**Background**

We are a specialist maker of spraying equipment and sell through farm dealers. Their customers have small, wet or steep plots where a tractor leaves ruts and a knapsack sprayer is slow. They need an electric multicopter that carries liquid and sprays it from a boom. Dealers will repair it, so worn or broken parts must be replaceable with hand tools.

**Goals**

- Carry 10 kg of liquid.
- Weigh 15 kg with batteries and an empty tank.
- Hover fully loaded for 0.16 h (9.6 minutes) on 3,550 W. Supply is 44.4 V, from packs that suit the dealers' 22.2 V chargers.
- Treat a strip 3 m wide, delivering at least 2.5 l/min at 3 bar.
- Let one person change batteries and refill in the field without tools.

**Constraints**

- Volume: 100 a year.
- Build cost: 4,500 euros at most, batteries included.
- It must pass assembled through a 2.4 m farm door.
- Everything except the landing gear must stand at least 80 mm above the ground, clear of stubble.
- A level landing at 3 g, fully loaded, must leave no lasting bend.
- It works in sun, dust and crop-chemical mist, and is rinsed after use.
- One hand-operated isolator must cut all drive power.
- Spray fittings take G1/4 threads and 12 mm hose. The filler takes our stock 70 x 4 screw cap.

Our shop cuts, folds, machines, welds and prints, and has an assembly bench. Regular suppliers cover castings, forgings, plastic and rubber mouldings, extrusions, composites, springs, gears, circuit boards and surface finishes.

**Design reasoning**

**What flight and landing ask**

The parts add up to an estimated 17.2 kg with an empty tank, so I size for 27.2 kg loaded, not the 25 kg that the brief implies. Hover thrust is 27.2 x 9.81 / 4 = 67 N a rotor. For control I want twice that, and take 140 N at the peak.

A level 3 g landing puts 27.2 x 9.81 x 3 / 4 = 200 N on each of four feet. Craft also land on the right or left side first, so I check 400 N on each of that side's two feet.

**Four large rotors through a farm door**

Six rotors would survive a motor failure better. Within a 2.4 m circle they could be 0.72 m across and sweep 2.4 m². Four of 0.81 m sweep 2.1 m². But six need two more motors, controllers, propellers and arms, and I keep to four to hold the cost down. With four, losing one rotor means losing the craft. Whether the buyer will bear that risk to the machine is still to be asked; nobody beneath it may be hurt. So I buy a flight controller with settable limits on height, speed and area, and nobody may be inside that area in flight, or near enough to its edge for the craft to fall on them. That distance grows with the height and speed allowed, so it has to be worked out together with them and tested, and it costs some sprayed ground at the field's edge.

The motors stand 650 mm from the centre. Neighbouring shafts are 919 mm apart, which leaves 107 mm between the propeller circles, and the rotors span 2.11 m.

**Arms that pass each other at the hub**

A single tube per arm would need a strong joint at the very centre. Instead each arm has two tubes, 144 mm apart. They slide over four spars that run right through the hub: two above a 1.52 mm plate, two below. The spars cross at four points, each held by an M5 bolt, and the centre stays free for electronics. The price is that the nose and tail arms sit 37.6 mm above the side arms.

The tubes are stock 6061-T6, 34.9 x 20.6 mm with 0.8 mm walls. At peak thrust each carries 70 N. Where the spar ends, 70 N x 404 mm = 28 N m gives about 35 MPa. Carbon tubes would save roughly half a kilogram, too little to meet the mass target, and cost more.

Crush sleeves inside the spars let the bolts clamp metal without flattening thin walls.

**Ten minutes of current**

Ideal hover power is 484 W a rotor, from 67 N and a 0.52 m² disc, or 1.94 kW in all. The 3,550 W allowance therefore needs 55% overall efficiency. With 28 inch propellers it would need 62%, so I use 32 inch ones.

Hover torque is an estimated 2.5 N m, still to be tested. Peak thrust raises it in proportion to about 5.2 N m. A direct-drive outrunner rated 3 N m, 5.2 N m at the peak, covers the hover without a reducer, but has no margin at the peak. If the test shows more torque, a stronger one must replace it. The motor's two 12 x 24 mm ball bearings sit 35 mm apart, and the lower one takes the thrust.

Two 22.2 V, 16 Ah packs in series store 710 Wh. Using 80% gives 568 Wh / 3,550 W = 0.16 h. Four motors at 60 A draw 240 A, so the shared plugs and the loop key, which is the isolator, are rated 250 A.

**Landing gear from two bent strips**

Four separate legs would need four moment joints. One strip bent into two legs passes under both tubes of a side arm and needs only saddles and dowels.

With 400 N on each foot, the bending moment at the tube is 400 N x 198.5 mm = 79 N m. Across the 64 mm left between the saddle-screw holes, 6.35 mm plate sees 185 MPa, against a yield of about 240 MPa. A 5 mm plate would see 298 MPa. The bends have a 22.5 mm radius, since T6 plate cracks if bent tighter.

The spars have less to spare. Each side tube takes 400 N at 317 mm from the centre, giving 98 N m at the crossing and about 160 MPa, against 170 MPa for 6063-T6, too close to rely on while the mass is an estimate. A level landing halves these figures. With 400 N on both front or both rear feet, though, the nearer tube takes 400 x 342.5 / 144 = 951 N, which means about 380 MPa and would bend its spar for good. The brief asks only for level landings, but this stays open: the spars need thicker walls, or the buyer must say whether such landings can be ruled out.

**Liquid below, filler in the open**

The tank hangs under the hub, near the vertical axis, so the balance hardly shifts as it empties. Turned 45 degrees, its filler stands between the nose and left arms, with nothing overhead. Set square, it would lie between the tubes of an arm.

The pump sits on the right front leg. Its 0.54 kg at 304 mm makes 0.16 kg m to the right. The packs, 3.7 kg at 61.5 mm to the left, make 0.23 kg m the other way, and the hoses on the right take up part of the difference.

**A boom wider than the door**

A 3 m strip wants nozzles well outside the frame, and the boom comes to 2.60 m, too wide to go through the door nose first. A lift-off boom leaves loose parts in a field. So the outer wings fold 100 degrees backward, far below the rotors, and a captive index plunger locks each one spread or folded. Folded, the craft measures 2.12 m fore and aft.

Pairs of 8 mm carbon tubes carry seven nozzles. The wings rise 7.5 degrees, which lifts the outermost nozzles 89 mm, a margin if the craft tips. Seven tips at 0.4 l/min deliver 2.8 l/min at 3 bar; the pump is rated 3.2 l/min at 4 bar. Ten litres last 3.6 minutes.

**Keeping chemicals off the electrics**

The packs sit in a painted nylon box with a gasketed seam and a membrane vent. Its hatch overlaps a raised rim and opens with one thumb screw. The circuit boards hang under the hub plate behind folded covers, and are varnished after soldering because mist can still creep in.

A sleeved loom runs along each arm to the speed controller between the motor plates, strapped to a tube and plugged in at the hub wall. The arm leads have no fuses, because a blown fuse would drop the craft. The pump and flight regulators are fused. All hoses are 12 x 8 mm.

**Shapes for a hundred a year**

This volume doesn't repay injection moulds, so the box, its hatch and the hinge blocks are printed in PA12, which allows hooks, feet and ducts in one piece. Metal plates and covers are laser-cut, and folded where needed. Arms, root brackets and boom lugs are sawn from stock sections. The tank is rotationally moulded in sheet-steel shells, which ask for generous radii and draft. Its threaded neck and outlet are turned and welded on.

Motors, propellers, controllers, packs, pump, fittings, nozzles and carbon tubes are bought.

**Putting it together and taking it apart**

The boards go under the hub plate first, then the spars and the lower plate. Each arm is built on the bench, slid on and bolted. Covers, battery box, legs, tank, pump and boom follow, and the propellers go on last.

A damaged arm comes off after its plug, its root bolts and, on a side arm, the leg saddles. The lower plate unbolts from below to reach the boards, once tank and skirt are off.

**Check against the brief**

- Payload, 10 kg: peak thrust is 4 x 140 = 560 N, 2.1 times the loaded weight. The tank holds an estimated 13.7 l. Thrust and volume to be tested.
- Mass, 15 kg: missed, at an estimated 17.2 kg. The large motors and sturdy landing gear account for much of it. Will the buyer take 17.2 kg? If not, 2.2 kg must come out of motors, legs and arms, which has to be worked out anew and will cost more.
- Hover, 0.16 h on 3,550 W: to be tested. The 44.4 V supply from two 22.2 V packs is met.
- Strip, 3 m: to be tested. The outer tips are 2.49 m apart and the fans must cover the rest.
- Flow, 2.5 l/min: 2.8 l/min by rating; pressure at the end nozzles to be tested.
- Tool-free battery change and refill: met, with thumb screw, straps, plugs and screw cap.
- Door, 2.4 m: met, at 2.12 m with the wings folded.
- Ground clearance, 80 mm: met, at 97 mm under the boom lugs.
- Landing at 3 g: bows and spars hold by calculation; the plastic tank and box are to be tested. Landing while drifting, or side, nose or tail first, loads the side arms much harder: the drift loads have to be worked out and the spars strengthened to suit, unless the buyer rules such landings out.
- Sun, dust, mist and rinsing: to be tested. The packs' heat in their closed box under the sun has to be worked out first.
- Isolator, G1/4, 12 mm hose and 70 x 4 cap: met.
- Hand-tool repair: met for bolted parts. Riveted motor mounts and bonded boom tubes are replaced as units.
- Cost, 4,500 euros: not costed; parts and work have to be priced before release. Four rotors, aluminium arms, printed parts and the shell-moulded tank serve it.

The model below has no lighter parts or thicker spars yet; both wait for the buyer's answers. The figures for the flight limits and for the distance to people are still missing, and hold up its release until they are proven.

design.py (build123d, millimetres) builds the pieces and their assembly, and ends with product, the parts list, where each made piece names the folder of its shop programs. Its other words: bodies: what moves as one, the first standing still; joins: how the copies of a body hold; joints: a tree, each at 0 in the pose drawn; stops: copies that meet at the end of a range; cables: drawn only; order: each copy with the way it comes from, and how far; show: about six seconds of the product at work; carries: the load of its use; yearly: how many are made in a year; spec: the ratings, loads, sizes and flows of such a product; drives: what moves each axis; tools: tool points with their payload; balances: it walks, flies, swims or balances. Part 1 of 4:

FILE: design.py
"""Crop-spraying quadcopter with twin-tube arms, a belly tank and a folding seven-nozzle boom. The nose points to -x."""

import functools
import math

from build123d import *


UP = (Align.CENTER, Align.CENTER, Align.MIN)
DOWN = (Align.CENTER, Align.CENTER, Align.MAX)
BOTH = (-1, 1)
CLEAR = {3: 3.4, 4: 4.5, 5: 5.3}  # clearance holes
PITCH = {3: 0.5, 4: 0.7, 5: 0.8}
INSERT_HOLE = {3: 4, 4: 5}  # for heat-set inserts
G14, G14_PITCH = 13.157, 1.337  # G1/4 pipe thread
EDGE_BREAK = 0.3  # milled along the cut edges of the leg bows, the hub plate and the lower motor plates

# Arms: stock tube 1 3/8 x 13/16 inch, slid over spars that are extruded to suit it
MOTOR_R = 650
TUBE_H, TUBE_W, TUBE_CORNER = 34.925, 20.637, 2
TUBE_WALL = 0.8
TUBE_Y = 72  # from the arm's middle to each tube's
ROOT_R, TIP_R = 184, 863
PLUG_HEAD, PLUG_DEEP = 4, 13
SPAR_H, SPAR_W, SPAR_WALL, SPAR_END = 33, 18.7, 1, 246  # 0.3 under the tube's bore
SPAR_SLANT = 10  # a spar's end slants both ways, so that one corner leads into the tube
ROOT_L, ROOT_W, ROOT_WALL = 42, 23.812, 1.5
ROOT_BOLTS = (194, 216)
SLEEVE_D, SLEEVE_HOLE, SLEEVE_EDGE = 7.938, 8.1, 0.2  # crush sleeves of 5/16 inch bar
SHIM_T, SHIM_W, SHIM_RAIL = 1.52, 16, 3
SPAR_BOLT, BOX_BOLT = 120, 45  # along a spar; on the lower spars both carry the lower plate

# Hub
SIDE_Z = 498  # middle of the side arms
PLATE_T = 1.52
PLATE_X, PLATE_Y, PLATE_DIAGONAL = 193, 205, 203
PLATE_LOW = SIDE_Z + SPAR_H / 2 + SHIM_T
PLATE_TOP = PLATE_LOW + PLATE_T
MAIN_Z = PLATE_TOP + SHIM_T + SPAR_H / 2  # middle of the nose and tail arms
SPAR_TOP = MAIN_Z + SPAR_H / 2
DECK_T, DECK_X, DECK_Y, DECK_SIDE = 2.28, 132, 136, 82  # the lower hub plate
SPAR_LOW = SIDE_Z - SPAR_H / 2
DECK_LOW = SPAR_LOW - DECK_T
CLINCH_HOLE, STANDOFF_L = {3: 4.2, 4: 5.4}, 25  # for clinch nuts and M3 clinch standoffs
COVER_T, COVER_R = 0.38, 0.6
SKIRT_Z, SKIRT_X, SKIRT_Y, SKIRT_DIAGONAL, SKIRT_LEAN = 470, 192, 178, 177, 17
SKIRT_END = 57  # where a slanted wall stops short of a side arm
LIP_R, LIP_SCREWS = 196, (0, -60)
DRAINS, DRAIN_D = [(-133, s * 55) for s in BOTH], 5
CANOPY_Z, CANOPY_X, CANOPY_Y, CANOPY_DIAGONAL, CANOPY_SLOPE = 558.5, 137, 203, 200.5, 60

# Leg bows
BOW_Y, BOW_W, BOW_T, BOW_R = 317, 72, 6.35, 22.5  # BOW_R: as tight as this plate bends in T6 without cracking
FOOT_X, LEG_SPLAY = 270.5, 18
FOOT_W, FOOT_NOTCH, NECK_W, NECK_S, KINK_W = 20, 9, 44, 405, 56  # NECK_S and other _S: along the leg from its foot
BOW_TOP = SIDE_Z - TUBE_H / 2
FOOT_Z = BOW_T * math.sin(math.radians(LEG_SPLAY))
KINK, KINK_DROP = 6, 40  # the last 6 degrees are a bend of their own below the knee, or the first leg would hit the brake's ram
KINK_S = (BOW_TOP - KINK_DROP - FOOT_Z) / math.cos(math.radians(LEG_SPLAY))
KNEE_X = FOOT_X - KINK_S * math.sin(math.radians(LEG_SPLAY)) - KINK_DROP * math.tan(math.radians(LEG_SPLAY + KINK))
SADDLE_L, SADDLE_T, SADDLE_R, SADDLE_FOOT = 68, 1.21, 1.5, 22
GRIP_L, GRIP_W, GRIP_RIM, GRIP_T, GRIP_SEAT = 62, 16, 3, 3, 2.3  # the rubber frame under a saddle's crown
DOWEL_D, DOWEL_L = 3, 10  # in the bow, it places the bow along each tube
SADDLE_SCREWS = [(x * 17, y * 25) for x in BOTH for y in BOTH]

# Motor mounts, motors and propellers
MOUNT_L, MOUNT_W, MOUNT_T, UNDER_T = 120, 198, 2.66, 1.21  # MOUNT_T: the upper plate, UNDER_T: the lower one
CLAMP_X, CLAMP_Y, CLAMP_T, CLAMP_W, CLAMP_GAP = 53, 21, 6.35, 14.5, 0.4  # CLAMP_Y: from the tube's middle to the bolt
CLAMP_BOLTS = [(x * CLAMP_X, y * TUBE_Y + s * CLAMP_Y, s) for x in BOTH for y in BOTH for s in BOTH]
RIVET_D, RIVET_HOLE, RIVET_X = 4, 4.1, 50  # through the upper plate and the tubes' upper walls
RIVETS = [(x * RIVET_X, y * TUBE_Y) for x in BOTH for y in BOTH]
MOTOR_D, MOTOR_BASE, MOTOR_SEAT = 94, 84, 62
MOTOR_PCD, PROP_PCD, PROP_PILOT = 40, 23, 10  # four M4, four M3
STATOR_D, STATOR_BORE, STACK_Z, STACK, SLOTS, POLES = 86, 60, 20, 14, 36, 42
TOOTH_R, TOOTH_L, TOOTH_W, COIL_END, YOKE_WALL, YOKE_SKIRT = 37, 10.4, 2.3, 2.5, 1.5, 0.6
SHAFT_D, BEARING_D, BEARING_W, BEARING_Z = 12, 24, 6, (3, 38)  # two 6901
PHASE_X, PHASE_Y, PHASE_SLOT = (-5, 0, 5), -34, (17, 7)
ESC_X, ESC_Y, ESC_L, ESC_W, ESC_H, ESC_SCREW = 20, 26, 76, 36, 22, 28
DISC_D, DISC_T, PROP_HUB_H = 50, 1.9, 18
PROP_PITCH = 279  # 32 x 11 inch
BLADE = [(14, 30, 14), (40, 33, 11), (80, 54, 8), (130, 70, 7), (190, 70, 6), (270, 58, 4.5), (345, 42, 3), (390, 27, 2), (406, 9, 1)]  # radius, chord, thickness
ROTORS = {"tail": (0, MAIN_Z, -23), "right": (90, SIDE_Z, 16), "nose": (180, MAIN_Z, 97), "left": (270, SIDE_Z, 37)}  # heading of the arm, its height, heading of a blade

# Battery box
BOX_Y, BOX_W, BOX_L, BOX_CORNER, DRAFT = -29, 148, 272, 12, 1
BOX_Z, BOX_SEAM, BOX_TOP = 566, 651, 731
BOX_WALL, BOX_FLOOR = 1.5, 1.8
FLANGE_W, FLANGE_T, EAR_OUT, EAR_D = 5, 2.5, 5, 7.2
GASKET_T, GASKET_SEAT, GASKET_OUT = 1.5, 1.2, 1.8
LID_SCREWS = [(x * (BOX_W / 2 + EAR_OUT), y) for x in BOTH for y in (-91, 0, 91)] + [(x * 30, y * (BOX_L / 2 + EAR_OUT)) for x in BOTH for y in BOTH]
LID_HOLE, LID_SLOT = 3.6, 4.1  # ISO 273 coarse; the far holes are slots toward the box's middle, since lid and base shrink unequally
RIB_Y, RIB_W, RIB_H = 58, 2.6, 4
VENT_X, VENT_Z, VENT_HOLE = 27, 695, 10
HATCH_H, HATCH_PLAY, HATCH_SLIDE, HATCH_SCREW, HATCH_SINK = 6, 0.4, 3, 119, 1.2  # the lid's top comes off by hand, for changing the packs
MOUTH_W, MOUTH_Y = 133, (-125, 108)  # the opening under the hatch
PACK_W, PACK_L, PACK_H, PACK_Y, PACK_PLAY = 65, 192, 76, -61.5, 3  # such packs are 188 to 197 long
PAD_T, STRAP_W, STRAP_T, STRAP_Y, DUCT_H = 3, 20, 1.2, (-125, -35), 2
BOX_FOOT, BOX_FOOT_R, BOX_FOOT_HOLE = 4, 8, 8.6
PACK_X = PACK_W / 2 + 0.25
PACK_Z = BOX_Z + BOX_FLOOR + PAD_T
KEY_Z, KEY_D, KEY_SCREW, KEY_X = 612, 25, 18, 32  # the isolating loop key
MAINS, MAIN_D, MAIN_PIN, MAIN_PLUG, MAIN_SOCKET = [(4, 93), (-16, 93)], 13, 8, 22, 34  # a plug in each main lead, thin enough to pass the grommets
CLIP_Z, CLIP_H = 641.5, 8

# Electronics in the hub
VOLTS, ARM_AMPS, MAIN_AMPS = 44.4, 60, 250  # a motor's limit, and the rating of all that the four share
LEAD_Y, LEAD_X = 42, 47
GROMMETS = [(0, LEAD_Y), (0, -LEAD_Y), (LEAD_X, 0), (-LEAD_X, 0)]
GROMMET_HOLE, GROMMET_BORE = 25, 19
EYELETS = [(105, -42), (-105, 42)]
EYELET_HOLE, EYELET_BORE = 10, 7
FC_L, FC_W, FC_H, DAMPER_H = 56, 40, 18, 14
DAMPERS = [(x * 23, y * 25) for x in BOTH for y in BOTH]
LUG_T, LUG_OUT = 2, 4.5
ARM_SOCKET, ARM_SOCKET_R, ARM_SOCKET_Y = (34, 22, 22), (165, 185), 36  # its size; its place for a main arm and a side arm, in the wall of canopy or skirt
PLUG_NOSE, PLUG_GRIP, PLUG_PINS, LOOM_D, LOOM_Z = 10, 22, 5.5, 20, -7  # LOOM_Z: a loom's height in the straps
REGULATOR, REGULATOR_AT = (28, 44, 14), (38, 112)
RECEIVER, RECEIVER_AT = (40, 22, 12), (-110, 12)
PUMP_SOCKET, PUMP_SOCKET_AT = (24, 12, 10), (5, ARM_SOCKET_R[1])
MAIN_LEAD, MAIN_LEAD_X = 6, 4  # 8 AWG: its diameter, and its place in the grommets
BOARD_T = 1.6
BOARD_Z = PLATE_TOP - STANDOFF_L - BOARD_T
POWER_BOARD, POWER_HOLES = (110, 132), [(x * 49, y * 36) for x in BOTH for y in BOTH]
PUMP_BOARD, PUMP_BOARD_AT, PUMP_BOARD_HOLES = (42, 58), (-38, 103), [(x * 16.5, y * 24.5) for x in BOTH for y in BOTH]
BATTERY_PAD, ARM_PAD, ARM_PAD_Y, AUX_PAD, AUX_PAD_Y, SENSE_PAD = 11, 7, 59, 4, 58, (0, -42)
POWER_PADS = {  # each pair of soldered leads: its middle, from there to the first lead, and the holes' size
    "battery": ((0, LEAD_Y), (BATTERY_PAD, 0), 5.6), "sense": (SENSE_PAD, (1.5, 0), 1),
    "tail": ((LEAD_X, 0), (0, ARM_PAD), 2.8), "right": ((0, ARM_PAD_Y), (-ARM_PAD, 0), 2.8), "nose": ((-LEAD_X, 0), (0, -ARM_PAD), 2.8), "left": ((0, -ARM_PAD_Y), (ARM_PAD, 0), 2.8),
    "pump": ((REGULATOR_AT[0], AUX_PAD_Y), (AUX_PAD, 0), 1.5), "flight": ((REGULATOR_AT[0], -AUX_PAD_Y), (AUX_PAD, 0), 1.5)}
PUMP_PADS = {"supply": ((14, -6), (0, AUX_PAD), 1.5), "motor": ((0, 23), (2.2, 0), 1.5), "pulse": ((0, -24), (-1.5, 0), 1)}
BOARD_POSTS = POWER_HOLES + [(PUMP_BOARD_AT[0] + x, PUMP_BOARD_AT[1] + y) for x, y in PUMP_BOARD_HOLES]

# Antennas
STALK_HEADINGS = (-45, 135)
STALK_Z, STALK_W, STALK_T, STALK_R = 499, 36, 1.9, 2
STALK_IN, STALK_STEP, STALK_OUT = 172, 207, 275
STALK_SCREWS, PADDLE_SCREWS = [(181, -10), (181, 10)], (235, 262)
PADDLE_IN, PADDLE_W, PADDLE_T, PUCK_R, PUCK_D, PUCK_H = 222, 30, 3, 369, 62, 18
WHIP_AT, WHIP_L, WHIP_LEAN, WHIP_HEADING = (-185, 34), 98, 13, -45
SMA_D, SMA_PITCH, SMA_HOLE, SMA_L, SMA_NUT, SMA_TAIL = 6.35, 0.706, 6.5, 9.5, 2, 10  # RP-SMA bulkhead, 1/4-36 thread

# Tank, in its own frame: the filler points to -y
TANK_Z, TANK_TURN = 230, -45
TANK_W, TANK_D, TANK_H, TANK_CORNER, TANK_SHOULDER = 382, 240, 219, 50, 115
TANK_WALL = 3
KEEL_W, KEEL_D, KEEL_RISE, SUMP_W = 370, 70, 43, 90
BELLY_W, BELLY_D, BELLY_CORNER = 270, 76, 30  # at the level of the sump
RECESS_W, RECESS_Y, RECESS_Z, BOSS_W = 190, 86, 194, 102
CORE_DRAFT, PARTING = 2, RECESS_Z + 5  # where the tank shrinks onto its mould; the parting lies above the recesses
FILLER_Y, FILLER_D, FILLER_TOP, FILLER_MOUTH, FILLER_PITCH = -240, 70, 243, 50, 4
THROAT_W, THROAT_LOW, THROAT_TOP, THROAT_SLOPE = 62, 147, 208, 20
NECK_H, NECK_THREAD, NECK_EDGE, NECK_BORE, NECK_THROAT = 22, 17, 2.5, 58, 46
NECK_SEAT = FILLER_TOP - NECK_H
CAP_D, CAP_H, CAP_TOP, CAP_SEAL = 74, 18, 2, 1.5
TANK_BOLTS = [(x * 73, y * 100) for x in BOTH for y in BOTH]
TANK_HOLE, POST_D, POST_THREAD = 9.5, 12.7, 13
POST_L = DECK_LOW - TANK_Z - TANK_H
OUTLET_D, OUTLET_FLANGE, OUTLET_RIM, OUTLET_T, OUTLET_L, RING_T = 20, 28, 3, 8, 14, 1.5
SQUEEZE = 0.5  # flat rubber seals are so much thicker than their seats
HOSE_D, HOSE_BORE = 12, 8

# Pump, on the right front leg
PUMP_S, PUMP_OFF, PUMP_SIDE, PUMP_PLATE_T = 136, 45, 13, 1.9
PUMP_D, PUMP_MOTOR, PUMP_HEAD, PUMP_TOP = 62, 104, 56, 165
PUMP_FEET = [(y * 40, z) for y in BOTH for z in (19, 89)]
PUMP_FOOT_D, PUMP_FOOT_H = 22, 12
PORT_X, PORT_Y, PORT_Z, SOCKET = 12, 44, 136, 16
PUMP_BOLT_S, PUMP_BEARINGS = (165, 215), (3, 83)  # two 626
SWITCH_SCREWS = [(s * 18.5, 0) for s in BOTH]
COVER_SCREWS = [(17 * math.sin(math.radians(a)), PORT_Z + 17 * math.cos(math.radians(a))) for a in range(0, 360, 72)]

# Boom
BOOM_X, BOOM_Z, ROD_X, ROD_D, ROD_BORE, ROD_HOLE = 313, 189, 15, 8, 6, 8.1
LUG_S, LUG_A, LUG_B, LUG_WALL, LUG_L, LUG_BACK, LUG_BOLT = (108, 158), 28.575, 22.225, 3, 16, 15, 21
BRACKET_T, JAW_GAP, JAW_H, JAW_W, JAW_SCREW = 8, 0.4, 8, 46, 5
BRACKET_Y = BOW_Y + LUG_BACK + BRACKET_T / 2
FEED_Y, FEED_RUN, FEED_D, FEED_EAR, FEED_EAR_T = 258, 31, 22, 15, 7
JAW_CAP_T, JAW_DRILL, JAW_INSERT, POCKET_DEEP = 6.35, 9.5, 6, 5.5
FEED_THREAD, FEED_DRILL = 11, 13  # depths of the M3 holes in the feed plate
HOSE_Z = 21  # above the rods
HINGE_Y, DIHEDRAL, FOLD = 560, 7.5, 100
CHEEK_T, CHEEK_L, CHEEK_UP, CHEEK_DOWN = 3, 72, 12.5, 14.5
CHEEK_SCREWS = [(y, z * 7) for y in (18, 65) for z in BOTH]  # from the kink
BLOCK_W, BLOCK_H, BLOCK_DEEP = 50, 13, 42  # BLOCK_W: with the cheek; BLOCK_DEEP: the rods' sockets
BLOCK_FRONT = CHEEK_T - BLOCK_W / 2
# A wing folds backward, below the rotors, about an upright pin; an index plunger holds it both spread and folded
PIVOT_X, PIVOT_D, PIVOT_L, TONGUE_R, FORK_PLAY = 15, 6, 25, 25, 0.3
KNUCKLE_R = BLOCK_W / 2 - PIVOT_X
LOCK_TURN, LOCK_Z, LOCK_GAP = 55, 2, 0.5  # from the rear toward the boom's middle; above the rods; from the tongue's rim to the plunger's body
LOCK_D, LOCK_PITCH, LOCK_L, LOCK_PIN, LOCK_TRAVEL = 8, 1, 15, 4, 4
LOCK_NUT_FLATS, LOCK_NUT_T, LOCK_WALL = 13, 4, 4  # LOCK_WALL: between the nut and the plunger's hexagon
LOCK_R = TONGUE_R + LOCK_GAP + LOCK_L
WING_L, ROD_END = 748, CHEEK_L - BLOCK_DEEP
CENTRE_ROD = 2 * (HINGE_Y - ROD_END)
CENTRE_NOZZLES, WING_NOZZLES = (-430, 0, 430), (272, 680)
HOLDER_L, HOLDER_W, HOLDER_H = 22, 42, 6.3
TEE_L, TEE_SOCKET = 44, 18
SPIGOT_D, SPIGOT_BORE, SPIGOT_L = 8.3, 6, 12  # inside a sleeve nut; it stretches the hose by 4 %
NIPPLE_L, TEE_THREAD = 30, 9  # a G1/4 running nipple, sealed into the tee, passes through the clamp
STEM_L, STEM_SEAT, STEM_SEAL = 9, 3.2, 4  # the nipple's length in a nozzle's body, and the washer under its tip
NOZZLE_CAP, NOZZLE_SEAT, NOZZLE_TIP = -26, -44, -68
SCREEN_T, TIP_SEAL_D, TIP_SEAL_SEAT = 1, 19, 2.5  # the strainer's flange lies flush in the body's end, and the cap's gasket covers both
TIP_TOP = NOZZLE_SEAT - SCREEN_T - TIP_SEAL_SEAT
TIES = {1: (304, 590, 698), -1: (212, 314, 582)}  # along the right and the left wing
BAND_W, BAND_R = 24, (241, 575)  # the straps that bind each loom to a tube


def toward(point, way):
    """A place whose z points along way."""
    return Plane(point, z_dir=way).location


def polar(radius, count, start=0):
    return [(radius * math.cos(math.radians(start + 360 * k / count)), radius * math.sin(math.radians(start + 360 * k / count))) for k in range(count)]


def spot(place, x=0, y=0, z=0):
    """A point of a placed piece, in the product's frame."""
    return (place * Pos(x, y, z)).position


def octagon(x, y, diagonal):
    """Corners of a rectangle whose corners are cut at 45 degrees, at that distance from the middle."""
    a, b = diagonal * math.sqrt(2) - x, diagonal * math.sqrt(2) - y
    return [(x, -a), (x, a), (b, y), (-b, y), (-x, a), (-x, -a), (-b, -y), (b, -y)]


# Frames that the pieces stand in
ARM = {name: Rot(0, 0, heading) * Pos(0, 0, z) for name, (heading, z, _) in ROTORS.items()}
MOUNT = {name: arm * Pos(MOTOR_R, 0, 0) for name, arm in ARM.items()}
MOTOR = {name: mount * Pos(0, 0, TUBE_H / 2 + MOUNT_T) for name, mount in MOUNT.items()}
ROTOR = {name: MOTOR[name] * Rot(0, 0, blade - heading) for name, (heading, _, blade) in ROTORS.items()}
SPARS = [Pos(0, s * TUBE_Y, MAIN_Z) * Rot(0, 0, 90 - 90 * s) for s in BOTH] + [Pos(s * TUBE_Y, 0, SIDE_Z) * Rot(0, 0, 90 * s) * Rot(180, 0, 0) for s in BOTH]  # z away from the plate, y outward
LEG = Pos(FOOT_X, 0, FOOT_Z) * Rot(0, -LEG_SPLAY, 0)  # on a rear leg's outer face: x out of it, z up the leg
PUMP_LEG = Pos(0, BOW_Y, 0) * Rot(0, 0, 180) * LEG
PUMP = PUMP_LEG * Pos(PUMP_OFF, PUMP_SIDE, PUMP_S)
TANK = Pos(0, 0, TANK_Z) * Rot(0, 0, TANK_TURN)
BOX = Pos(0, BOX_Y, BOX_SEAM)
KEY_SEAT = Pos(KEY_X, BOX_L / 2, 0) * Rot(-DRAFT, 0, 0) * Pos(0, 0, KEY_Z - BOX_SEAM) * Rot(-90, 0, 0)  # on the box's walls, z outward
VENT_SEAT = Pos(VENT_X, -BOX_L / 2, 0) * Rot(-DRAFT, 0, 0) * Pos(0, 0, VENT_Z - BOX_SEAM) * Rot(90, 0, 0)
BOOM = Pos(BOOM_X, 0, BOOM_Z)
HINGE = {s: BOOM * Pos(0, s * HINGE_Y, 0) * Rot(0, 0, 90 - 90 * s) for s in (1, -1)}  # y outward
WING = {s: hinge * Rot(DIHEDRAL, 0, 0) for s, hinge in HINGE.items()}
PIVOT = Pos(PIVOT_X, 0, 0)
LOCK = PIVOT * Pos(0, 0, LOCK_Z) * Rot(0, 0, -LOCK_TURN)  # in the right hinge's blocks: x out along the plunger
UNION = toward((243, 322, 312), (5, -3, 0))
POSTS = [tuple(spot(TANK, x, y))[:2] for x, y in TANK_BOLTS]
CROSSINGS = [(x * TUBE_Y, y * TUBE_Y) for x in BOTH for y in BOTH]
BOX_BOLTS = [(x * BOX_BOLT, y * TUBE_Y) for x in BOTH for y in BOTH]
UPPER_BOLTS = [(x * SPAR_BOLT, y * TUBE_Y) for x in BOTH for y in BOTH]
LOWER_BOLTS = [(x * TUBE_Y, y * r) for x in BOTH for y in BOTH for r in (BOX_BOLT, SPAR_BOLT)]
SLEEVES = [spar * Pos(s * r, 0, SPAR_H / 2) for n, spar in enumerate(SPARS) for s in BOTH for r in (TUBE_Y, SPAR_BOLT) + (BOX_BOLT,) * (n > 1)]
STALKS = [Rot(0, 0, heading) for heading in STALK_HEADINGS]
LIPS = [Rot(0, 0, TANK_TURN + a) * Pos(s, -LIP_R, 0) for a in (0, 180) for s in LIP_SCREWS]
ON_PLATE, UNDER_PLATE = Pos(0, 0, PLATE_TOP), Pos(0, 0, PLATE_LOW) * Rot(180, 0, 0)
ARM_SOCKETS = [Rot(0, 0, heading) * Pos(ARM_SOCKET_R[z == SIDE_Z], ARM_SOCKET_Y, 0) * (UNDER_PLATE if z == SIDE_Z else ON_PLATE) for heading, z, _ in ROTORS.values()]
REGULATORS = [Pos(REGULATOR_AT[0], s * REGULATOR_AT[1], 0) * UNDER_PLATE for s in (1, -1)]
RECEIVER_PLACE = Pos(*RECEIVER_AT, 0) * ON_PLATE
PUMP_SOCKET_PLACE = Pos(*PUMP_SOCKET_AT, 0) * Rot(0, 0, 90) * UNDER_PLATE
MODULES = [(p, ARM_SOCKET) for p in ARM_SOCKETS] + [(p, REGULATOR) for p in REGULATORS] + [(RECEIVER_PLACE, RECEIVER), (PUMP_SOCKET_PLACE, PUMP_SOCKET)]
MODULE_SCREWS = [place * Pos(0, s * (size[1] / 2 + LUG_OUT), LUG_T) for place, size in MODULES for s in BOTH]
NUTS_BELOW = [tuple(p.position)[:2] for p in MODULE_SCREWS if p.position.Z > PLATE_TOP] + DAMPERS  # M3 clinch nuts in the hub plate
NUTS_ABOVE = [tuple(p.position)[:2] for p in MODULE_SCREWS + LIPS if p.position.Z < PLATE_LOW]


# ---------------------------------------------------------------- sheet-metal features

def bend(edge, s0, s1, angle, t, r):
    """A bend on a sheet's edge (x along the edge, y off the sheet, metal from z = 0 to t), and the plane of the flange after it."""
    pivot = Pos(0, 0, t + r if angle > 0 else -r)
    with BuildPart() as arc:
        with BuildSketch(Plane.XZ):
            with Locations((s0, 0)):
                Rectangle(s1 - s0, t, align=(Align.MIN, Align.MIN))
        revolve(axis=Axis(pivot.position, (math.copysign(1, angle), 0, 0)), revolution_arc=abs(angle))
    return edge.location * arc.part, Plane(edge.location * pivot * Rot(angle, 0, 0) * pivot.inverse())


def flange(plane, corners, t):
    with BuildPart() as wall:
        with BuildSketch(plane):
            Polygon(*corners, align=None)
        extrude(amount=t, dir=plane.z_dir)
    return wall.part


def oblong(s0, s1, length):
    return [(s0, 0), (s1, 0), (s1, length), (s0, length)]


def setback(angle, t, r):
    """From a bend's start to the corner where the outer faces would meet."""
    return (r + t) * math.tan(math.radians(abs(angle)) / 2)


def rim(heading, distance, z=0):
    """The edge of a flat sheet that looks toward that heading."""
    return Plane(Rot(0, 0, heading - 90) * Pos(0, distance, z))


# ---------------------------------------------------------------- arms and hub

def make_arm_tube():
    with BuildPart() as tube:
        with BuildSketch(Plane.YZ):
            RectangleRounded(TUBE_W, TUBE_H, TUBE_CORNER)
            RectangleRounded(TUBE_W - 2 * TUBE_WALL, TUBE_H - 2 * TUBE_WALL, TUBE_CORNER - TUBE_WALL, mode=Mode.SUBTRACT)
        extrude(amount=TIP_R - ROOT_R)
        with Locations(*[Plane.XZ.shift_origin((r - ROOT_R, 0, 0)) for r in ROOT_BOLTS]):
            Hole(CLEAR[5] / 2)
        with Locations(*[(MOTOR_R + s * RIVET_X - ROOT_R, 0, TUBE_H / 2) for s in BOTH]):
            Hole(RIVET_HOLE / 2, 2 * TUBE_WALL)
        with Locations(toward((BOW_Y - ROOT_R, 0, -TUBE_H / 2), (0, 0, -1))):
            Hole(CLEAR[3] / 2, 2 * TUBE_WALL)  # for a leg bow's dowel; it drains a nose or tail tube
    return tube.part


def make_hub_spar():
    slant = math.tan(math.radians(SPAR_SLANT))
    with BuildPart() as spar:
        with BuildSketch(Plane.YZ):
            RectangleRounded(SPAR_W, SPAR_H, TUBE_CORNER)
            RectangleRounded(SPAR_W - 2 * SPAR_WALL, SPAR_H - 2 * SPAR_WALL, TUBE_CORNER - SPAR_WALL, mode=Mode.SUBTRACT)
        extrude(amount=SPAR_END + SPAR_H, both=True)
        for s in BOTH:
            split(bisect_by=Plane((s * SPAR_END, 0, 0), z_dir=(-s, slant, slant)))
        with Locations(*[toward((s * r, 0, 0), (0, 1, 0)) for s in BOTH for r in ROOT_BOLTS], *[Pos(s * r, 0, 0) for s in BOTH for r in (BOX_BOLT, TUBE_Y, SPAR_BOLT)]):
            Hole(CLEAR[5] / 2)
            Cylinder(SLEEVE_HOLE / 2, SPAR_H, align=UP, mode=Mode.SUBTRACT)  # a crush sleeve is glued in through the outer wall
    return spar.part


def make_root_bracket():
    with BuildPart() as bracket:
        with BuildSketch(Plane.YZ):
            Rectangle(ROOT_W, TUBE_H, align=(Align.CENTER, Align.MIN))
            with Locations((0, ROOT_WALL)):
                Rectangle(ROOT_W - 2 * ROOT_WALL, TUBE_H, align=(Align.CENTER, Align.MIN), mode=Mode.SUBTRACT)
        extrude(amount=ROOT_L)
        with Locations(*[toward((r - ROOT_R, 0, ROOT_WALL + TUBE_H / 2), (0, 1, 0)) for r in ROOT_BOLTS]):
            Hole(CLEAR[5] / 2)
    return bracket.part


def crush_sleeve(length):
    with BuildPart() as sleeve:
        Cylinder(SLEEVE_D / 2, length, align=DOWN)
        chamfer(sleeve.edges().filter_by(GeomType.CIRCLE), SLEEVE_EDGE)
        Hole(CLEAR[5] / 2)
    return sleeve.part


def make_root_sleeve():
    return crush_sleeve(SPAR_W - SPAR_WALL)


def make_crossing_sleeve():
    return crush_sleeve(SPAR_H - SPAR_WALL)


def make_box_sleeve():  # goes on through a foot of the box: it places the box, and takes the bolt's preload off the plastic
    return crush_sleeve(SPAR_H - SPAR_WALL + BOX_FOOT)


def make_tank_sleeve():  # takes the bolt's preload off the plastic
    return crush_sleeve(TANK_H - RECESS_Z)


def make_spar_shim():  # lifts a spar so that the arm tube over it clears the plate; its ends stop the tubes with their holes in line
    stations = sorted(s * r for s in BOTH for r in (BOX_BOLT, TUBE_Y, SPAR_BOLT, ROOT_R))
    with BuildPart() as shim:
        with BuildSketch():
            RectangleRounded(2 * ROOT_R, SHIM_W, 2)
            with Locations(*[(s * TUBE_Y, 0) for s in BOTH]):
                Circle(CLEAR[5] / 2, mode=Mode.SUBTRACT)
            with Locations(*[(s * r, 0) for s in BOTH for r in (BOX_BOLT, SPAR_BOLT)]):
                Circle(CLEAR[4] / 2, mode=Mode.SUBTRACT)
            for start, end in zip(stations, stations[1:]):
                with Locations(((start + end) / 2, 0)):
                    SlotOverall(end - start - SHIM_W, SHIM_W - 2 * SHIM_RAIL, mode=Mode.SUBTRACT)
        extrude(amount=SHIM_T)
    return shim.part


def make_hub_plate():
    with BuildPart() as plate:
        with BuildSketch() as outline:
            Polygon(*octagon(PLATE_X, PLATE_Y, PLATE_DIAGONAL), align=None)
            fillet(outline.vertices(), 6)
            with BuildSketch(mode=Mode.SUBTRACT) as windows:  # they save weight
                for x in BOTH:
                    for y in BOTH:
                        far = 175 if x == y else 148  # the shorter ones leave room for the antenna stalks
                        Polygon((x * 86, y * 86), (x * far, y * 86), (x * 86, y * far), align=None)
                for middle, size in (((-21, -138), (74, 108)), ((-15, 103), (62, 30)), ((0, 157), (116, 24)), ((115, 15), (58, 86)), ((-115, -36), (58, 44)), ((0, 0), (30, 36))):
                    with Locations(middle):
                        Rectangle(*size)
                fillet(windows.vertices(), 5)
            for places, d in ((CROSSINGS, CLEAR[5]), (BOX_BOLTS + UPPER_BOLTS + LOWER_BOLTS, CLINCH_HOLE[4]), (NUTS_ABOVE + NUTS_BELOW + BOARD_POSTS, CLINCH_HOLE[3]),
                              (GROMMETS, GROMMET_HOLE), (EYELETS, EYELET_HOLE), ([WHIP_AT], SMA_HOLE), ([tuple(spot(stalk, *at))[:2] for stalk in STALKS for at in STALK_SCREWS], CLEAR[3])):
                with Locations(*places):
                    Circle(d / 2, mode=Mode.SUBTRACT)
        extrude(amount=PLATE_T)
    return plate.part


def make_lower_plate():  # carries the tank; it comes off from below, past the crossing nuts, and lays the boards open
    half = [(DECK_SIDE, -58), (DECK_X, 8), (DECK_X, 30), (DECK_SIDE, 60), (DECK_SIDE, DECK_Y), (-DECK_SIDE, DECK_Y)]
    with BuildPart() as plate:
        with BuildSketch() as outline:
            Polygon(*half, *[(-x, -y) for x, y in half], align=None)
            Rectangle(84, 120, mode=Mode.SUBTRACT)
            with Locations(*[(0, s * 80) for s in BOTH]):
                Rectangle(122, 48, mode=Mode.SUBTRACT)
            fillet(outline.vertices(), 6)
            for places, d in ((POSTS, CLEAR[5]), (LOWER_BOLTS, CLEAR[4]), (CROSSINGS, 12)):
                with Locations(*places):
                    Circle(d / 2, mode=Mode.SUBTRACT)
        extrude(amount=DECK_T)
    return plate.part


def notch(middle, width, foot, top):
    """Corners of a notch in a wall's free edge, from right to left."""
    return [(middle + width / 2, top), (middle + width / 2, foot), (middle - width / 2, foot), (middle - width / 2, top)]


def make_hub_skirt():
    t, r, lean = COVER_T, COVER_R, math.radians(SKIRT_LEAN)
    high = PLATE_LOW - SKIRT_Z
    x, y, d = SKIRT_X - r - t, SKIRT_Y - r - t, SKIRT_DIAGONAL - setback(90 - SKIRT_LEAN, t, r)
    half = d * math.sqrt(2) - x - 1.5  # of the nose and tail walls' bends
    corner = x * math.sqrt(2) - d - 1.5  # where a slanted wall's bend ends toward them
    flare = (high - 2) * math.tan(lean)
    slant = (high - t) / math.cos(lean) - setback(90 - SKIRT_LEAN, t, r) - setback(90 - SKIRT_LEAN, 0, r)
    upright = high - r - t - 0.5
    with BuildPart() as skirt:
        with BuildSketch():
            Polygon(*octagon(x, y, d), align=None)
            with Locations(*POSTS):
                Circle(POST_D / 2 + 0.75, mode=Mode.SUBTRACT)
            with Locations(*DRAINS):
                Circle(DRAIN_D / 2, mode=Mode.SUBTRACT)
        extrude(amount=t)
        for heading in (0, 180):  # the nose wall has a vent
            arc, wall = bend(rim(heading, x), -half, half, 90, t, r)
            vent = [(36, upright), (14, upright - 26), (-12, upright - 26), (-12, upright)] if heading else []
            add([arc, flange(wall, [(-half, 0), (half, 0), (half + flare * math.sqrt(2), upright), *vent, (-half - flare * math.sqrt(2), upright)], t)])
        for heading in (90, 270):  # between a side arm's spars, notched for its socket, and on the right for the pump's
            arc, wall = bend(rim(heading, y), -60, 60, 90, t, r)
            sockets = [(PUMP_SOCKET_AT[0], PUMP_SOCKET)] * (heading == 90) + [(-ARM_SOCKET_Y, ARM_SOCKET)]
            notches = [corner for middle, size in sockets for corner in notch(middle, size[1] + 2, upright - size[2] - 0.5, upright)]
            add([arc, flange(wall, [(-60, 0), (60, 0), (60, upright), *notches, (-60, upright)], t)])
        for heading in (45, 225):  # slanted walls with a lip that is screwed to the hub plate
            arc, wall = bend(rim(heading, d), -SKIRT_END, corner, 90 - SKIRT_LEAN, t, r)
            add([arc, flange(wall, [(-SKIRT_END, 0), (corner, 0), (corner - flare, slant), (-SKIRT_END, slant)], t)])
            arc, lip = bend(Plane(wall.location * Pos(0, slant, 0)), -SKIRT_END, corner - flare, SKIRT_LEAN - 90, t, r)
            add([arc, flange(lip, oblong(-SKIRT_END, corner - flare, 11), t)])
        for heading in STALK_HEADINGS:  # slanted walls, notched for an antenna stalk
            arc, wall = bend(rim(heading, d), -corner, SKIRT_END, 90 - SKIRT_LEAN, t, r)
            add([arc, flange(wall, [(-corner, 0), (SKIRT_END, 0), (SKIRT_END, slant), (20, slant), (20, slant - 12), (-29, slant - 12), (-29, slant), (flare - corner, slant)], t)])
        with Locations(*[place * Pos(0, 0, high) for place in LIPS]):
            Cylinder(CLEAR[3] / 2, 4 * t, mode=Mode.SUBTRACT)
    return skirt.part


def make_canopy():
    t, r, slope = COVER_T, COVER_R, math.radians(CANOPY_SLOPE)
    high = CANOPY_Z + t - PLATE_TOP
    x, y, d = CANOPY_X, CANOPY_Y - r - t, CANOPY_DIAGONAL - r - t
    upright, slant = high - r - t, (high - 1) / math.sin(slope) - setback(CANOPY_SLOPE, t, r)
    reach = slant * math.cos(slope)
    side, end = d * math.sqrt(2) - y - 1.5, d * math.sqrt(2) - x - 1.5
    inner, outer = TUBE_Y - SPAR_W / 2 - 2, TUBE_Y + SPAR_W / 2 + 2
    with BuildPart() as canopy:
        with BuildSketch():
            Polygon(*octagon(x, y, d), align=None)
            with Locations(*BOX_BOLTS):
                Circle(BOX_FOOT_R + 0.25, mode=Mode.SUBTRACT)  # for the box's feet
            with Locations((0, LEAD_Y)):
                Circle(GROMMET_HOLE / 2, mode=Mode.SUBTRACT)
        extrude(amount=t)
        for heading in (90, 270):
            arc, wall = bend(rim(heading, y), -side, side, -90, t, r)
            add([arc, flange(wall, oblong(-side, side, upright), t)])
        for heading, s in ((45, 1), (135, -1), (225, 1), (315, -1)):  # s points toward the sloping wall
            near, far = d - y * math.sqrt(2) + 1.5, x * math.sqrt(2) - d - 1.5
            arc, wall = bend(rim(heading, d), *sorted((s * near, s * far)), -90, t, r)
            add([arc, flange(wall, [(s * near, 0), (s * far, 0), (s * (far + reach * math.sqrt(2)), upright), (s * near, upright)][::s], t)])
        for heading in (0, 180):  # sloping walls outside the spars, and between them one that is notched for the arm's socket
            for s in BOTH:
                arc, wall = bend(rim(heading, x), *sorted((s * outer, s * end)), -CANOPY_SLOPE, t, r)
                add([arc, flange(wall, [(s * outer, 0), (s * end, 0), (s * (end - reach), slant), (s * outer, slant)][::s], t)])
            arc, wall = bend(rim(heading, x), -inner, inner, -CANOPY_SLOPE, t, r)
            add([arc, flange(wall, [(-inner, 0), (inner, 0), (inner, slant), *notch(-ARM_SOCKET_Y, ARM_SOCKET[1] + 2, 20, slant), (-inner, slant)], t)])
    return canopy.part


def leg_bow(holes):
    """One strip bent to two legs. holes: (1 for the rear leg or -1 for the front one, distance from the foot)."""
    knee = 90 - LEG_SPLAY - KINK
    flat, shin = KNEE_X - setback(knee, BOW_T, BOW_R), KINK_S - setback(KINK, BOW_T, BOW_R)
    thigh = KINK_DROP / math.sin(math.radians(knee)) - setback(knee, BOW_T, BOW_R) - setback(KINK, BOW_T, BOW_R)
    with BuildPart() as bow:
        Box(2 * flat, BOW_W, BOW_T, align=UP)
        with Locations(*[(s * TUBE_Y + x, y) for s in BOTH for x, y in SADDLE_SCREWS]):
            Hole(2)  # M4
        with Locations(*[(s * TUBE_Y, 0) for s in BOTH]):
            Hole(DOWEL_D / 2)
        for side in BOTH:
            arc, upper = bend(rim(90 - 90 * side, flat), -BOW_W / 2, BOW_W / 2, -knee, BOW_T, BOW_R)
            add([arc, flange(upper, [(-BOW_W / 2, 0), (BOW_W / 2, 0), (KINK_W / 2, thigh), (-KINK_W / 2, thigh)], BOW_T)])
            arc, leg = bend(Plane(upper.location * Pos(0, thigh, 0)), -KINK_W / 2, KINK_W / 2, -KINK, BOW_T, BOW_R)
            add(arc)
            with BuildSketch(leg):
                with BuildLine():
                    shank = Line((FOOT_W / 2, shin), (NECK_W / 2, shin - NECK_S))
                    TangentArc(shank @ 1, (KINK_W / 2, 0), tangent=shank % 1)
                    Line((KINK_W / 2, 0), (0, 0))
                    Line((0, shin), shank @ 0)
                    mirror(about=Plane.YZ)
                make_face()
                with Locations((0, shin)):
                    Circle(FOOT_NOTCH / 2, mode=Mode.SUBTRACT)
                with Locations(*[(0, shin - s) for which, s in holes if which == side] or [(0, shin)]):
                    Circle(CLEAR[4] / 2, mode=Mode.SUBTRACT)
            extrude(amount=BOW_T, dir=leg.z_dir)
    return bow.part


def make_left_leg_bow():
    return leg_bow([(1, s) for s in LUG_S])


def make_right_leg_bow():
    return leg_bow([(1, s) for s in LUG_S] + [(-1, s) for s in PUMP_BOLT_S])


def make_leg_saddle():
    """A hat over the tube; with its feet screwed down on the bow, it squeezes its pad by nearly a quarter."""
    t, r, inside = SADDLE_T, SADDLE_R, TUBE_W / 2 + 0.15
    drop = TUBE_H + GRIP_SEAT - 2 * r - t
    with BuildPart() as saddle:
        Box(2 * (inside - r), SADDLE_L, t, align=UP)
        for heading in (0, 180):
            arc, wall = bend(rim(heading, inside - r), -SADDLE_L / 2, SADDLE_L / 2, -90, t, r)
            add([arc, flange(wall, oblong(-SADDLE_L / 2, SADDLE_L / 2, drop), t)])
            arc, foot = bend(Plane(wall.location * Pos(0, drop, 0)), -SADDLE_L / 2, SADDLE_L / 2, 90, t, r)
            add([arc, flange(foot, oblong(-SADDLE_L / 2, SADDLE_L / 2, SADDLE_FOOT - inside - t - r), t)])
        with Locations(*SADDLE_SCREWS):
            Hole(CLEAR[4] / 2)
    return saddle.part


def make_saddle_pad():
    with BuildPart() as pad:
        with BuildSketch():
            Rectangle(GRIP_W, GRIP_L)
            Rectangle(GRIP_W - 2 * GRIP_RIM, GRIP_L - 2 * GRIP_RIM, mode=Mode.SUBTRACT)
        extrude(amount=GRIP_T)
    return pad.part


def motor_plate():
    with BuildSketch() as outline:
        RectangleRounded(MOUNT_L, MOUNT_W, 5)
        with Locations(*[(x, y) for x, y, _ in CLAMP_BOLTS]):
            Circle(CLEAR[3] / 2, mode=Mode.SUBTRACT)
    return outline.sketch


def make_upper_motor_plate():
    with BuildPart() as plate:
        extrude(motor_plate(), amount=MOUNT_T)
        with PolarLocations(MOTOR_PCD / 2, 4, 45):
            Hole(CLEAR[4] / 2)
        Hole(9)  # under the shaft's circlip
        with Locations(*RIVETS):
            Hole(RIVET_HOLE / 2)
        with BuildSketch():
            with Locations((0, PHASE_Y)):
                SlotOverall(20, 10)  # for the phase leads
            with Locations(*[(0, s * TUBE_Y) for s in BOTH]):
                RectangleRounded(82, 32, 6)  # over the tubes, they save weight
        extrude(amount=MOUNT_T, mode=Mode.SUBTRACT)
    return plate.part


def make_lower_motor_plate():
    with BuildPart() as plate:
        extrude(motor_plate(), amount=UNDER_T)
        with Locations(*[(ESC_X + s * ESC_SCREW, ESC_Y) for s in BOTH]):
            Hole(CLEAR[3] / 2)
    return plate.part


def make_tube_clamp():
    """Stands between the motor plates with its back on the tube; a little lower than the tube, so that the plates grip."""
    back, high = CLAMP_Y - TUBE_W / 2, TUBE_H - CLAMP_GAP
    with BuildPart() as clamp:
        with BuildSketch() as outline:
            with Locations((-back, 0)):
                Rectangle(CLAMP_W, high, align=(Align.MIN, Align.MIN))
            with Locations((CLAMP_W - back + 1, high / 2)):
                SlotOverall(high - 10, 22, rotation=90, mode=Mode.SUBTRACT)
        extrude(amount=CLAMP_T)
        with Locations(toward((0, 0, CLAMP_T / 2), (0, 1, 0))):
            Hole(CLEAR[3] / 2)
    return clamp.part


def make_propeller_disc():
    with BuildPart() as disc:
        Cylinder(DISC_D / 2, DISC_T, align=UP)
        Hole(PROP_PILOT / 2 + 0.15)
        with PolarLocations(PROP_PCD / 2, 4, 45):
            Hole(CLEAR[3] / 2)
    return disc.part


def make_stalk_bracket():
    t, r = STALK_T, STALK_R
    drop = PLATE_LOW - STALK_Z - 2 * (t + r)
    with BuildPart() as bracket:
        with Locations((STALK_IN, 0)):
            Box(STALK_STEP - STALK_IN - r, STALK_W, t, align=(Align.MIN, Align.CENTER, Align.MIN))
        arc, web = bend(rim(0, STALK_STEP - r), -STALK_W / 2, STALK_W / 2, -90, t, r)
        add([arc, flange(web, oblong(-STALK_W / 2, STALK_W / 2, drop), t)])
        arc, tongue = bend(Plane(web.location * Pos(0, drop, 0)), -STALK_W / 2, STALK_W / 2, 90, t, r)
        add([arc, flange(tongue, oblong(-STALK_W / 2, STALK_W / 2, STALK_OUT - STALK_STEP - t - r), t)])
        fillet(bracket.edges().filter_by(Axis.Z).group_by(Axis.X)[-1], 8)
        with Locations(*STALK_SCREWS, *[(x, 0) for x in PADDLE_SCREWS]):
            Hole(CLEAR[3] / 2)
    return bracket.part


def make_antenna_paddle():
    with BuildPart() as paddle:
        with BuildSketch() as outline:
            Circle(PUCK_D / 2 - 1)
            Rectangle(PUCK_R - PADDLE_IN, PADDLE_W, align=(Align.MAX, Align.CENTER))
            fillet(outline.vertices().filter_by(lambda v: -PUCK_D < v.X < 0), 15)
            fillet(outline.vertices().group_by(Axis.X)[0], 5)
            with Locations(*[(x - PUCK_R, 0) for x in PADDLE_SCREWS]):
                Circle(CLEAR[3] / 2, mode=Mode.SUBTRACT)
        extrude(amount=PADDLE_T)
    return paddle.part


# ---------------------------------------------------------------- battery box

def box_tub(depth, inset, radius, short=0):
    with BuildPart() as tub:
        with BuildSketch():
            RectangleRounded(BOX_W - 2 * inset, BOX_L - 2 * (inset + short), BOX_CORNER - inset)
        extrude(amount=-depth, taper=DRAFT)
        fillet(tub.edges().group_by(Axis.Z)[0], radius)
    return tub.part


def box_outside(depth, ear):
    """One half of the box as a solid, with flange, screw ears and ribs; its seam lies on z = 0 and it reaches down."""
    with BuildPart() as half:
        add(box_tub(depth, 0, 3.5))
        with BuildSketch():
            RectangleRounded(BOX_W + 2 * FLANGE_W, BOX_L + 2 * FLANGE_W, BOX_CORNER + FLANGE_W)
        extrude(amount=-FLANGE_T, taper=DRAFT)
        with Locations(*LID_SCREWS):
            Cone(EAR_D / 2 - ear * math.tan(math.radians(DRAFT)), EAR_D / 2, ear, align=DOWN)
        for origin, heading in [((s * BOX_W / 2, y * RIB_Y, 0), 90 - 90 * s) for s in BOTH for y in BOTH] + [((0, s * BOX_L / 2, 0), 90 * s) for s in BOTH]:
            for z, out, width in ((-1, RIB_H, RIB_W), (6 - depth, -1, 1)):
                with BuildSketch(Plane(Pos(origin) * Rot(0, 0, heading) * Pos(-3, 0, z))):
                    Rectangle(out + 3, width, align=(Align.MIN, Align.CENTER))
            loft()
    return half.part


BOX_FEET = [(x, y - BOX_Y) for x, y in BOX_BOLTS]
BOX_DEEP, LID_DEEP = BOX_SEAM - BOX_Z, BOX_TOP - BOX_SEAM


def box_foot(inset, floor):
    """A foot's wide step holds the canopy down, and its narrow one stands on a spar."""
    with BuildPart() as foot:
        for radius, bottom in ((BOX_FOOT_R + 3, CANOPY_Z + COVER_T + inset), (BOX_FOOT_R, SPAR_TOP + floor)):
            Cylinder(radius - inset, BOX_Z + BOX_FLOOR - bottom, align=DOWN)
    return foot.part


def main_clip():  # springs round a main socket
    with BuildPart() as clip:
        with BuildSketch():
            Circle(MAIN_D / 2 + 1.7)
            Rectangle(5, BOX_L / 2 + BOX_Y - MAINS[0][1] - 1, align=(Align.CENTER, Align.MIN))
            Circle(MAIN_D / 2, mode=Mode.SUBTRACT)
            Rectangle(MAIN_D - 0.8, MAIN_D, align=(Align.CENTER, Align.MAX), mode=Mode.SUBTRACT)
        extrude(amount=CLIP_H)
    return clip.part

def make_box_base():
    floor, across = BOX_FLOOR - BOX_DEEP, 2 * PACK_X + PACK_W
    feet, ducts = [(*p, floor) for p in BOX_FEET], [(0, y - BOX_Y, -BOX_DEEP) for y in STRAP_Y]
    with BuildPart() as base:
        add(box_outside(BOX_DEEP, 9))
        with Locations(*feet):
            add(box_foot(0, 0))
        with Locations(*ducts):  # each strap runs under the floor in a closed duct
            Box(across + 7, STRAP_W + 4, DUCT_H + 1, align=DOWN)
        add(box_tub(-floor, BOX_WALL, 2), mode=Mode.SUBTRACT)
        with Locations(*ducts):
            Box(across + 5, STRAP_W + 2, DUCT_H, align=DOWN, mode=Mode.SUBTRACT)
            with Locations(*[(s * (across / 2 + 0.75), 0) for s in BOTH]):
                Box(3.5, STRAP_W + 2, BOX_FLOOR, align=UP, mode=Mode.SUBTRACT)
            Box(16, STRAP_W + 2, BOX_FLOOR, align=UP, mode=Mode.SUBTRACT)
            Hole(1.5, 2 * DUCT_H)  # a drain
        with BuildSketch():
            RectangleRounded(BOX_W + 2 * GASKET_OUT, BOX_L + 2 * GASKET_OUT, BOX_CORNER + GASKET_OUT)
        extrude(amount=-GASKET_SEAT, mode=Mode.SUBTRACT)  # the gasket's rebate
        with Locations(*LID_SCREWS):
            Hole(INSERT_HOLE[3] / 2, 7)
        with Locations(*feet):
            add(box_foot(BOX_WALL, BOX_FOOT), mode=Mode.SUBTRACT)
            Hole(BOX_FOOT_HOLE / 2, 30)
        with Locations((0, LEAD_Y - BOX_Y, floor)):
            Hole(GROMMET_HOLE / 2, BOX_FLOOR)  # for the main leads
        with BuildSketch(Plane.XY.offset(floor)):  # the packs lie between these fences and the far wall
            with Locations(*[(s * (PACK_X + 6), PACK_Y - BOX_Y + PACK_L / 2 + PACK_PLAY + 1) for s in BOTH]):
                SlotOverall(40, 2)
        extrude(amount=PAD_T + 12)
        with Locations(*[(x, y - BOX_Y, CLIP_Z - BOX_SEAM) for x, y in MAINS]):
            add(main_clip())
        with Locations(KEY_SEAT):  # for the loop key's socket
            Hole(KEY_D / 2, 2 * BOX_WALL)
            with Locations(*[(s * KEY_SCREW, 0) for s in BOTH]):
                Hole(CLEAR[3] / 2, 2 * BOX_WALL)
    return base.part


def upended(piece):
    return mirror(piece, Plane.XY, mode=Mode.PRIVATE)


def make_box_lid():
    """Its wall steps in at the top to a coaming, which the hatch overlaps so that water runs off"""
    step, top = LID_DEEP - HATCH_H - 0.3, LID_DEEP - BOX_WALL
    with BuildPart() as lid:
        add(upended(box_outside(LID_DEEP, FLANGE_T)))
        split(bisect_by=Plane.XY.offset(step), keep=Keep.BOTTOM)
        add(upended(box_tub(top, BOX_WALL + HATCH_PLAY, 2, HATCH_SLIDE)))
        add(upended(box_tub(step - BOX_WALL, BOX_WALL, 1)), mode=Mode.SUBTRACT)
        add(upended(box_tub(top - BOX_WALL, 2 * BOX_WALL + HATCH_PLAY, 0.5, HATCH_SLIDE)), mode=Mode.SUBTRACT)
        with BuildSketch(Plane.XY.offset(top)):
            with Locations((0, sum(MOUTH_Y) / 2)):
                RectangleRounded(MOUTH_W, MOUTH_Y[1] - MOUTH_Y[0], 5)
        extrude(amount=-BOX_WALL, mode=Mode.SUBTRACT)
        with Locations((0, HATCH_SCREW, top)):
            Cylinder(6, 9, align=DOWN)
            CounterBoreHole(INSERT_HOLE[4] / 2, 4.25, HATCH_SINK, 9)  # for an M4 insert, and the ring that keeps the screw in the hatch
        with Locations(*[(x, y) for x, y in LID_SCREWS if y == 0]):
            Hole(LID_HOLE / 2)
        with BuildSketch():  # each screw's head covers its slot
            with Locations(*[Pos(x, y) * Rot(0, 0, math.degrees(math.atan2(y, x))) for x, y in LID_SCREWS if y != 0]):
                SlotOverall(LID_SLOT, LID_HOLE)
        extrude(amount=FLANGE_T, mode=Mode.SUBTRACT)
        with Locations(VENT_SEAT):
            Hole(VENT_HOLE / 2, 2 * BOX_WALL)
    return lid.part


def make_box_hatch():
    """It slides under the coaming with a hook at one end, and a thumb screw holds the other"""
    roof = LID_DEEP - BOX_WALL
    with BuildPart() as hatch:
        add(upended(box_tub(LID_DEEP, 0, 3.5)))
        add(upended(box_tub(roof, BOX_WALL, 2)), mode=Mode.SUBTRACT)
        split(bisect_by=Plane.XY.offset(LID_DEEP - HATCH_H))
        with BuildSketch(Plane.YZ.shift_origin((0, MOUTH_Y[0], roof))):
            Polygon((0.3, 0), (0.3, -1.7), (-1.7, -1.7), (-2.5, -2.3), (-2.5, -3.5), (2.5, -3.5), (2.5, 0), align=None)
        extrude(amount=20, both=True)
        with BuildSketch(Plane.XY.offset(roof)):  # ribs
            with Locations((0, MOUTH_Y[0] + 1)):
                Rectangle(1.2, MOUTH_Y[1] - MOUTH_Y[0] - 2 * HATCH_SLIDE, align=(Align.CENTER, Align.MIN))
            with Locations(*[(0, s * RIB_Y) for s in BOTH]):
                Rectangle(MOUTH_W - 4, 1.2)
        extrude(amount=-3.5)
        with Locations((0, HATCH_SCREW)):
            Hole(CLEAR[4] / 2)
    return hatch.part


def make_box_gasket():
    with BuildPart() as gasket:
        with BuildSketch():
            for out, mode in ((GASKET_OUT - 0.2, Mode.ADD), (-BOX_WALL, Mode.SUBTRACT)):
                RectangleRounded(BOX_W + 2 * out, BOX_L + 2 * out, BOX_CORNER + out, mode=mode)
        extrude(amount=GASKET_T)
    return gasket.part


def make_key_gasket():  # the socket's screws get sealant under their heads
    with BuildPart() as gasket:
        with BuildSketch():
            SlotOverall(2 * KEY_SCREW + 10, KEY_D + 6)
            Circle(KEY_D / 2, mode=Mode.SUBTRACT)
            with Locations(*[(s * KEY_SCREW, 0) for s in BOTH]):
                Circle(CLEAR[3] / 2, mode=Mode.SUBTRACT)
        extrude(amount=GASKET_T)
    return gasket.part


def make_battery_pad():
    with BuildPart() as pad:
        with BuildSketch():
            RectangleRounded(PACK_W - 20, PACK_L - 6, 4)
            with Locations((BOX_BOLT - PACK_X, -TUBE_Y - PACK_Y)):
                Circle(6, mode=Mode.SUBTRACT)  # the key reaches a box bolt through it
        extrude(amount=PAD_T)
    return pad.part


def board(size, holes, pads):
    with BuildPart() as pcb:
        with BuildSketch():
            RectangleRounded(*size, 3)
            with Locations(*holes):
                Circle(1.6, mode=Mode.SUBTRACT)
            for (x, y), (dx, dy), d in pads.values():
                with Locations(*[(x + s * dx, y + s * dy) for s in BOTH]):
                    Circle(d / 2, mode=Mode.SUBTRACT)
        extrude(amount=BOARD_T)
    return pcb.part


def make_power_board():
    return board(POWER_BOARD, POWER_HOLES, POWER_PADS)


def make_pump_board():
    return board(PUMP_BOARD, PUMP_BOARD_HOLES, PUMP_PADS)


# ---------------------------------------------------------------- tank

@functools.cache
def tank_skin():
    """The outside as moulded, before its bolt holes: a rounded belly that narrows to a keel, with a filler throat."""
    with BuildPart() as recess:  # gives the key room under the bolts, on both sides of a boss
        with BuildSketch(Plane.XZ.offset(RECESS_Y)) as window:
            with Locations((0, RECESS_Z)):
                Trapezoid(RECESS_W + 320 * math.tan(math.radians(CORE_DRAFT)), 160, 90 - CORE_DRAFT, align=(Align.CENTER, Align.MAX))
            with Locations((0, TANK_SHOULDER - 3)):
                Rectangle(BOSS_W, 100, align=(Align.CENTER, Align.MIN), mode=Mode.SUBTRACT)
            fillet(window.vertices().group_by(Axis.Y)[-1] + window.vertices().group_by(Axis.Y)[0], 7)
            fillet(window.vertices().filter_by_position(Axis.Y, TANK_SHOULDER - 4, TANK_SHOULDER), 12)
        extrude(amount=60)
        fillet(recess.faces().sort_by(Axis.Y)[-1].edges(), 5)
    with BuildPart() as filler:
        with Locations((0, FILLER_Y, THROAT_TOP)):
            Box(THROAT_W, 145, 90, align=(Align.CENTER, Align.MIN, Align.MAX))
        fillet(filler.edges().filter_by(Axis.Y).group_by(Axis.Z)[-1], 8)
        with Locations((0, FILLER_Y, NECK_SEAT)):
            Cylinder(FILLER_D / 2, NECK_SEAT - THROAT_TOP + 90, align=DOWN)
        fillet(filler.edges(Select.NEW).filter_by(lambda e: e.center().Z > THROAT_TOP - 89), 6)
        split(bisect_by=Plane(Pos(0, -TANK_D / 2, THROAT_LOW) * Rot(-THROAT_SLOPE, 0, 0)))
        fillet([e for e in filler.faces().sort_by(Axis.Z)[0].edges() if e.center().Y < FILLER_Y + 144], 7)
    with BuildPart() as skin:
        with BuildSketch(Plane.XY.offset(TANK_SHOULDER)) as belt:
            RectangleRounded(TANK_W, TANK_D, TANK_CORNER)
        with BuildSketch(Plane.XY.offset(-5)):
            RectangleRounded(BELLY_W, BELLY_D, BELLY_CORNER)
        loft(ruled=True)
        extrude(belt.sketch, amount=TANK_H - TANK_SHOULDER)
        fillet(skin.edges().filter_by(Plane.XY).filter_by_position(Axis.Z, TANK_SHOULDER - 0.1, TANK_SHOULDER + 0.1), 12)
        fillet(skin.edges().group_by(Axis.Z)[-1], 10)
        with BuildSketch(Plane.XY.offset(-5)):  # the keel's ends stand out of the belly
            RectangleRounded(KEEL_W, KEEL_D, 32)
        extrude(amount=TANK_SHOULDER + 15)
        fillet(skin.edges(Select.NEW).filter_by(lambda e: e.bounding_box().max.Z > 0), 6)
        with BuildSketch(Plane.XZ) as floor:
            w = KEEL_W / 2 + 10
            Polygon((-w, -10), (w, -10), (w, KEEL_RISE), (SUMP_W / 2, 0), (-SUMP_W / 2, 0), (-w, KEEL_RISE), align=None)
            fillet(floor.vertices().filter_by_position(Axis.X, -SUMP_W, SUMP_W), 60)
        extrude(amount=TANK_D, both=True, mode=Mode.SUBTRACT)
        fillet(skin.edges(Select.NEW), 8)
        add([recess.part, Rot(0, 0, 180) * recess.part], mode=Mode.SUBTRACT)
        fillet(skin.edges(Select.NEW), 4)
        add(filler.part)
    return skin.part


def core_pin(wall=0):
    """What leaves a bolt hole: two pins that taper toward the parting; wall: with the plastic round them."""
    waist, slope = TANK_HOLE / 2 + wall, math.tan(math.radians(CORE_DRAFT))
    with BuildPart() as pin:
        with BuildSketch(Plane.XZ):
            Polygon((0, RECESS_Z), (waist + slope * (PARTING - RECESS_Z), RECESS_Z), (waist, PARTING), (waist + slope * (TANK_H - PARTING), TANK_H), (0, TANK_H), align=None)
        revolve(axis=Axis.Z)
    return pin.part


def make_tank():
    with BuildPart() as tank:
        add(tank_skin())
        add(offset(tank_skin(), -TANK_WALL, mode=Mode.PRIVATE), mode=Mode.SUBTRACT)
        with Locations(*TANK_BOLTS):
            add(core_pin(TANK_WALL))
            add(core_pin(), mode=Mode.SUBTRACT)
        with Locations((0, FILLER_Y, NECK_SEAT)):
            Hole(FILLER_MOUTH / 2, TANK_WALL + 1)
        Cylinder(OUTLET_D / 2, TANK_WALL + 1, align=UP, mode=Mode.SUBTRACT)
    return tank.part


def make_filler_neck():  # spin-welded onto the throat; its thread takes a stock cap 70 x 4
    with BuildPart() as neck:
        Cylinder(FILLER_D / 2, NECK_H, align=DOWN)
        chamfer(neck.edges().group_by(Axis.Z)[-1], NECK_EDGE)
        Cylinder(FILLER_MOUTH / 2, NECK_H + TANK_WALL, align=DOWN)
        CounterBoreHole(NECK_THROAT / 2, NECK_BORE / 2, NECK_THREAD)
    return neck.part


def make_tank_post():
    with BuildPart() as post:
        Cylinder(POST_D / 2, POST_L, align=DOWN)
        chamfer(post.edges().filter_by(GeomType.CIRCLE), 0.5)
        Hole(2.1)
        with Locations(Pos(0, 0, 0), Pos(0, 0, -POST_L) * Rot(180, 0, 0)):
            Hole(2.5, POST_THREAD)  # M5
    return post.part


def make_outlet_boss():  # spin-welded into the sump
    with BuildPart() as boss:
        Cylinder(OUTLET_FLANGE / 2, OUTLET_RIM, align=DOWN)
        Cylinder(OUTLET_D / 2, OUTLET_T, align=DOWN)
        Cylinder(OUTLET_D / 2, OUTLET_L - OUTLET_T, align=UP)
        chamfer(boss.edges().group_by(Axis.Z)[-1], 0.8)
        Hole(G14 / 2)  # G1/4
    return boss.part


def make_pump_plate():
    with BuildPart() as plate:
        with BuildSketch() as outline:
            for z in {z for _, z in PUMP_FEET}:
                with Locations((0, z)):
                    SlotCenterToCenter(2 * PUMP_FEET[-1][0], PUMP_FOOT_D)
            with Locations((-PUMP_SIDE, (PUMP_FEET[0][1] + PUMP_FEET[1][1]) / 2)):
                Rectangle(28, PUMP_FEET[1][1] - PUMP_FEET[0][1])
            fillet(outline.vertices().filter_by(lambda v: abs(v.X) < 30), 6)
            with Locations(*PUMP_FEET, *[(-PUMP_SIDE, s - PUMP_S) for s in PUMP_BOLT_S]):
                Circle(CLEAR[4] / 2, mode=Mode.SUBTRACT)
        extrude(amount=PUMP_PLATE_T)
    return plate.part


# ---------------------------------------------------------------- boom

def make_boom_lug():
    with BuildPart() as lug:
        with BuildSketch():
            Rectangle(LUG_A, LUG_WALL, align=Align.MIN)
            Rectangle(LUG_WALL, LUG_B, align=Align.MIN)
        extrude(amount=LUG_L / 2, both=True)
        with Locations(toward((0, LUG_BACK, 0), (1, 0, 0)), toward((LUG_BOLT, 0, 0), (0, 1, 0))):
            Hole(CLEAR[4] / 2)
    return lug.part
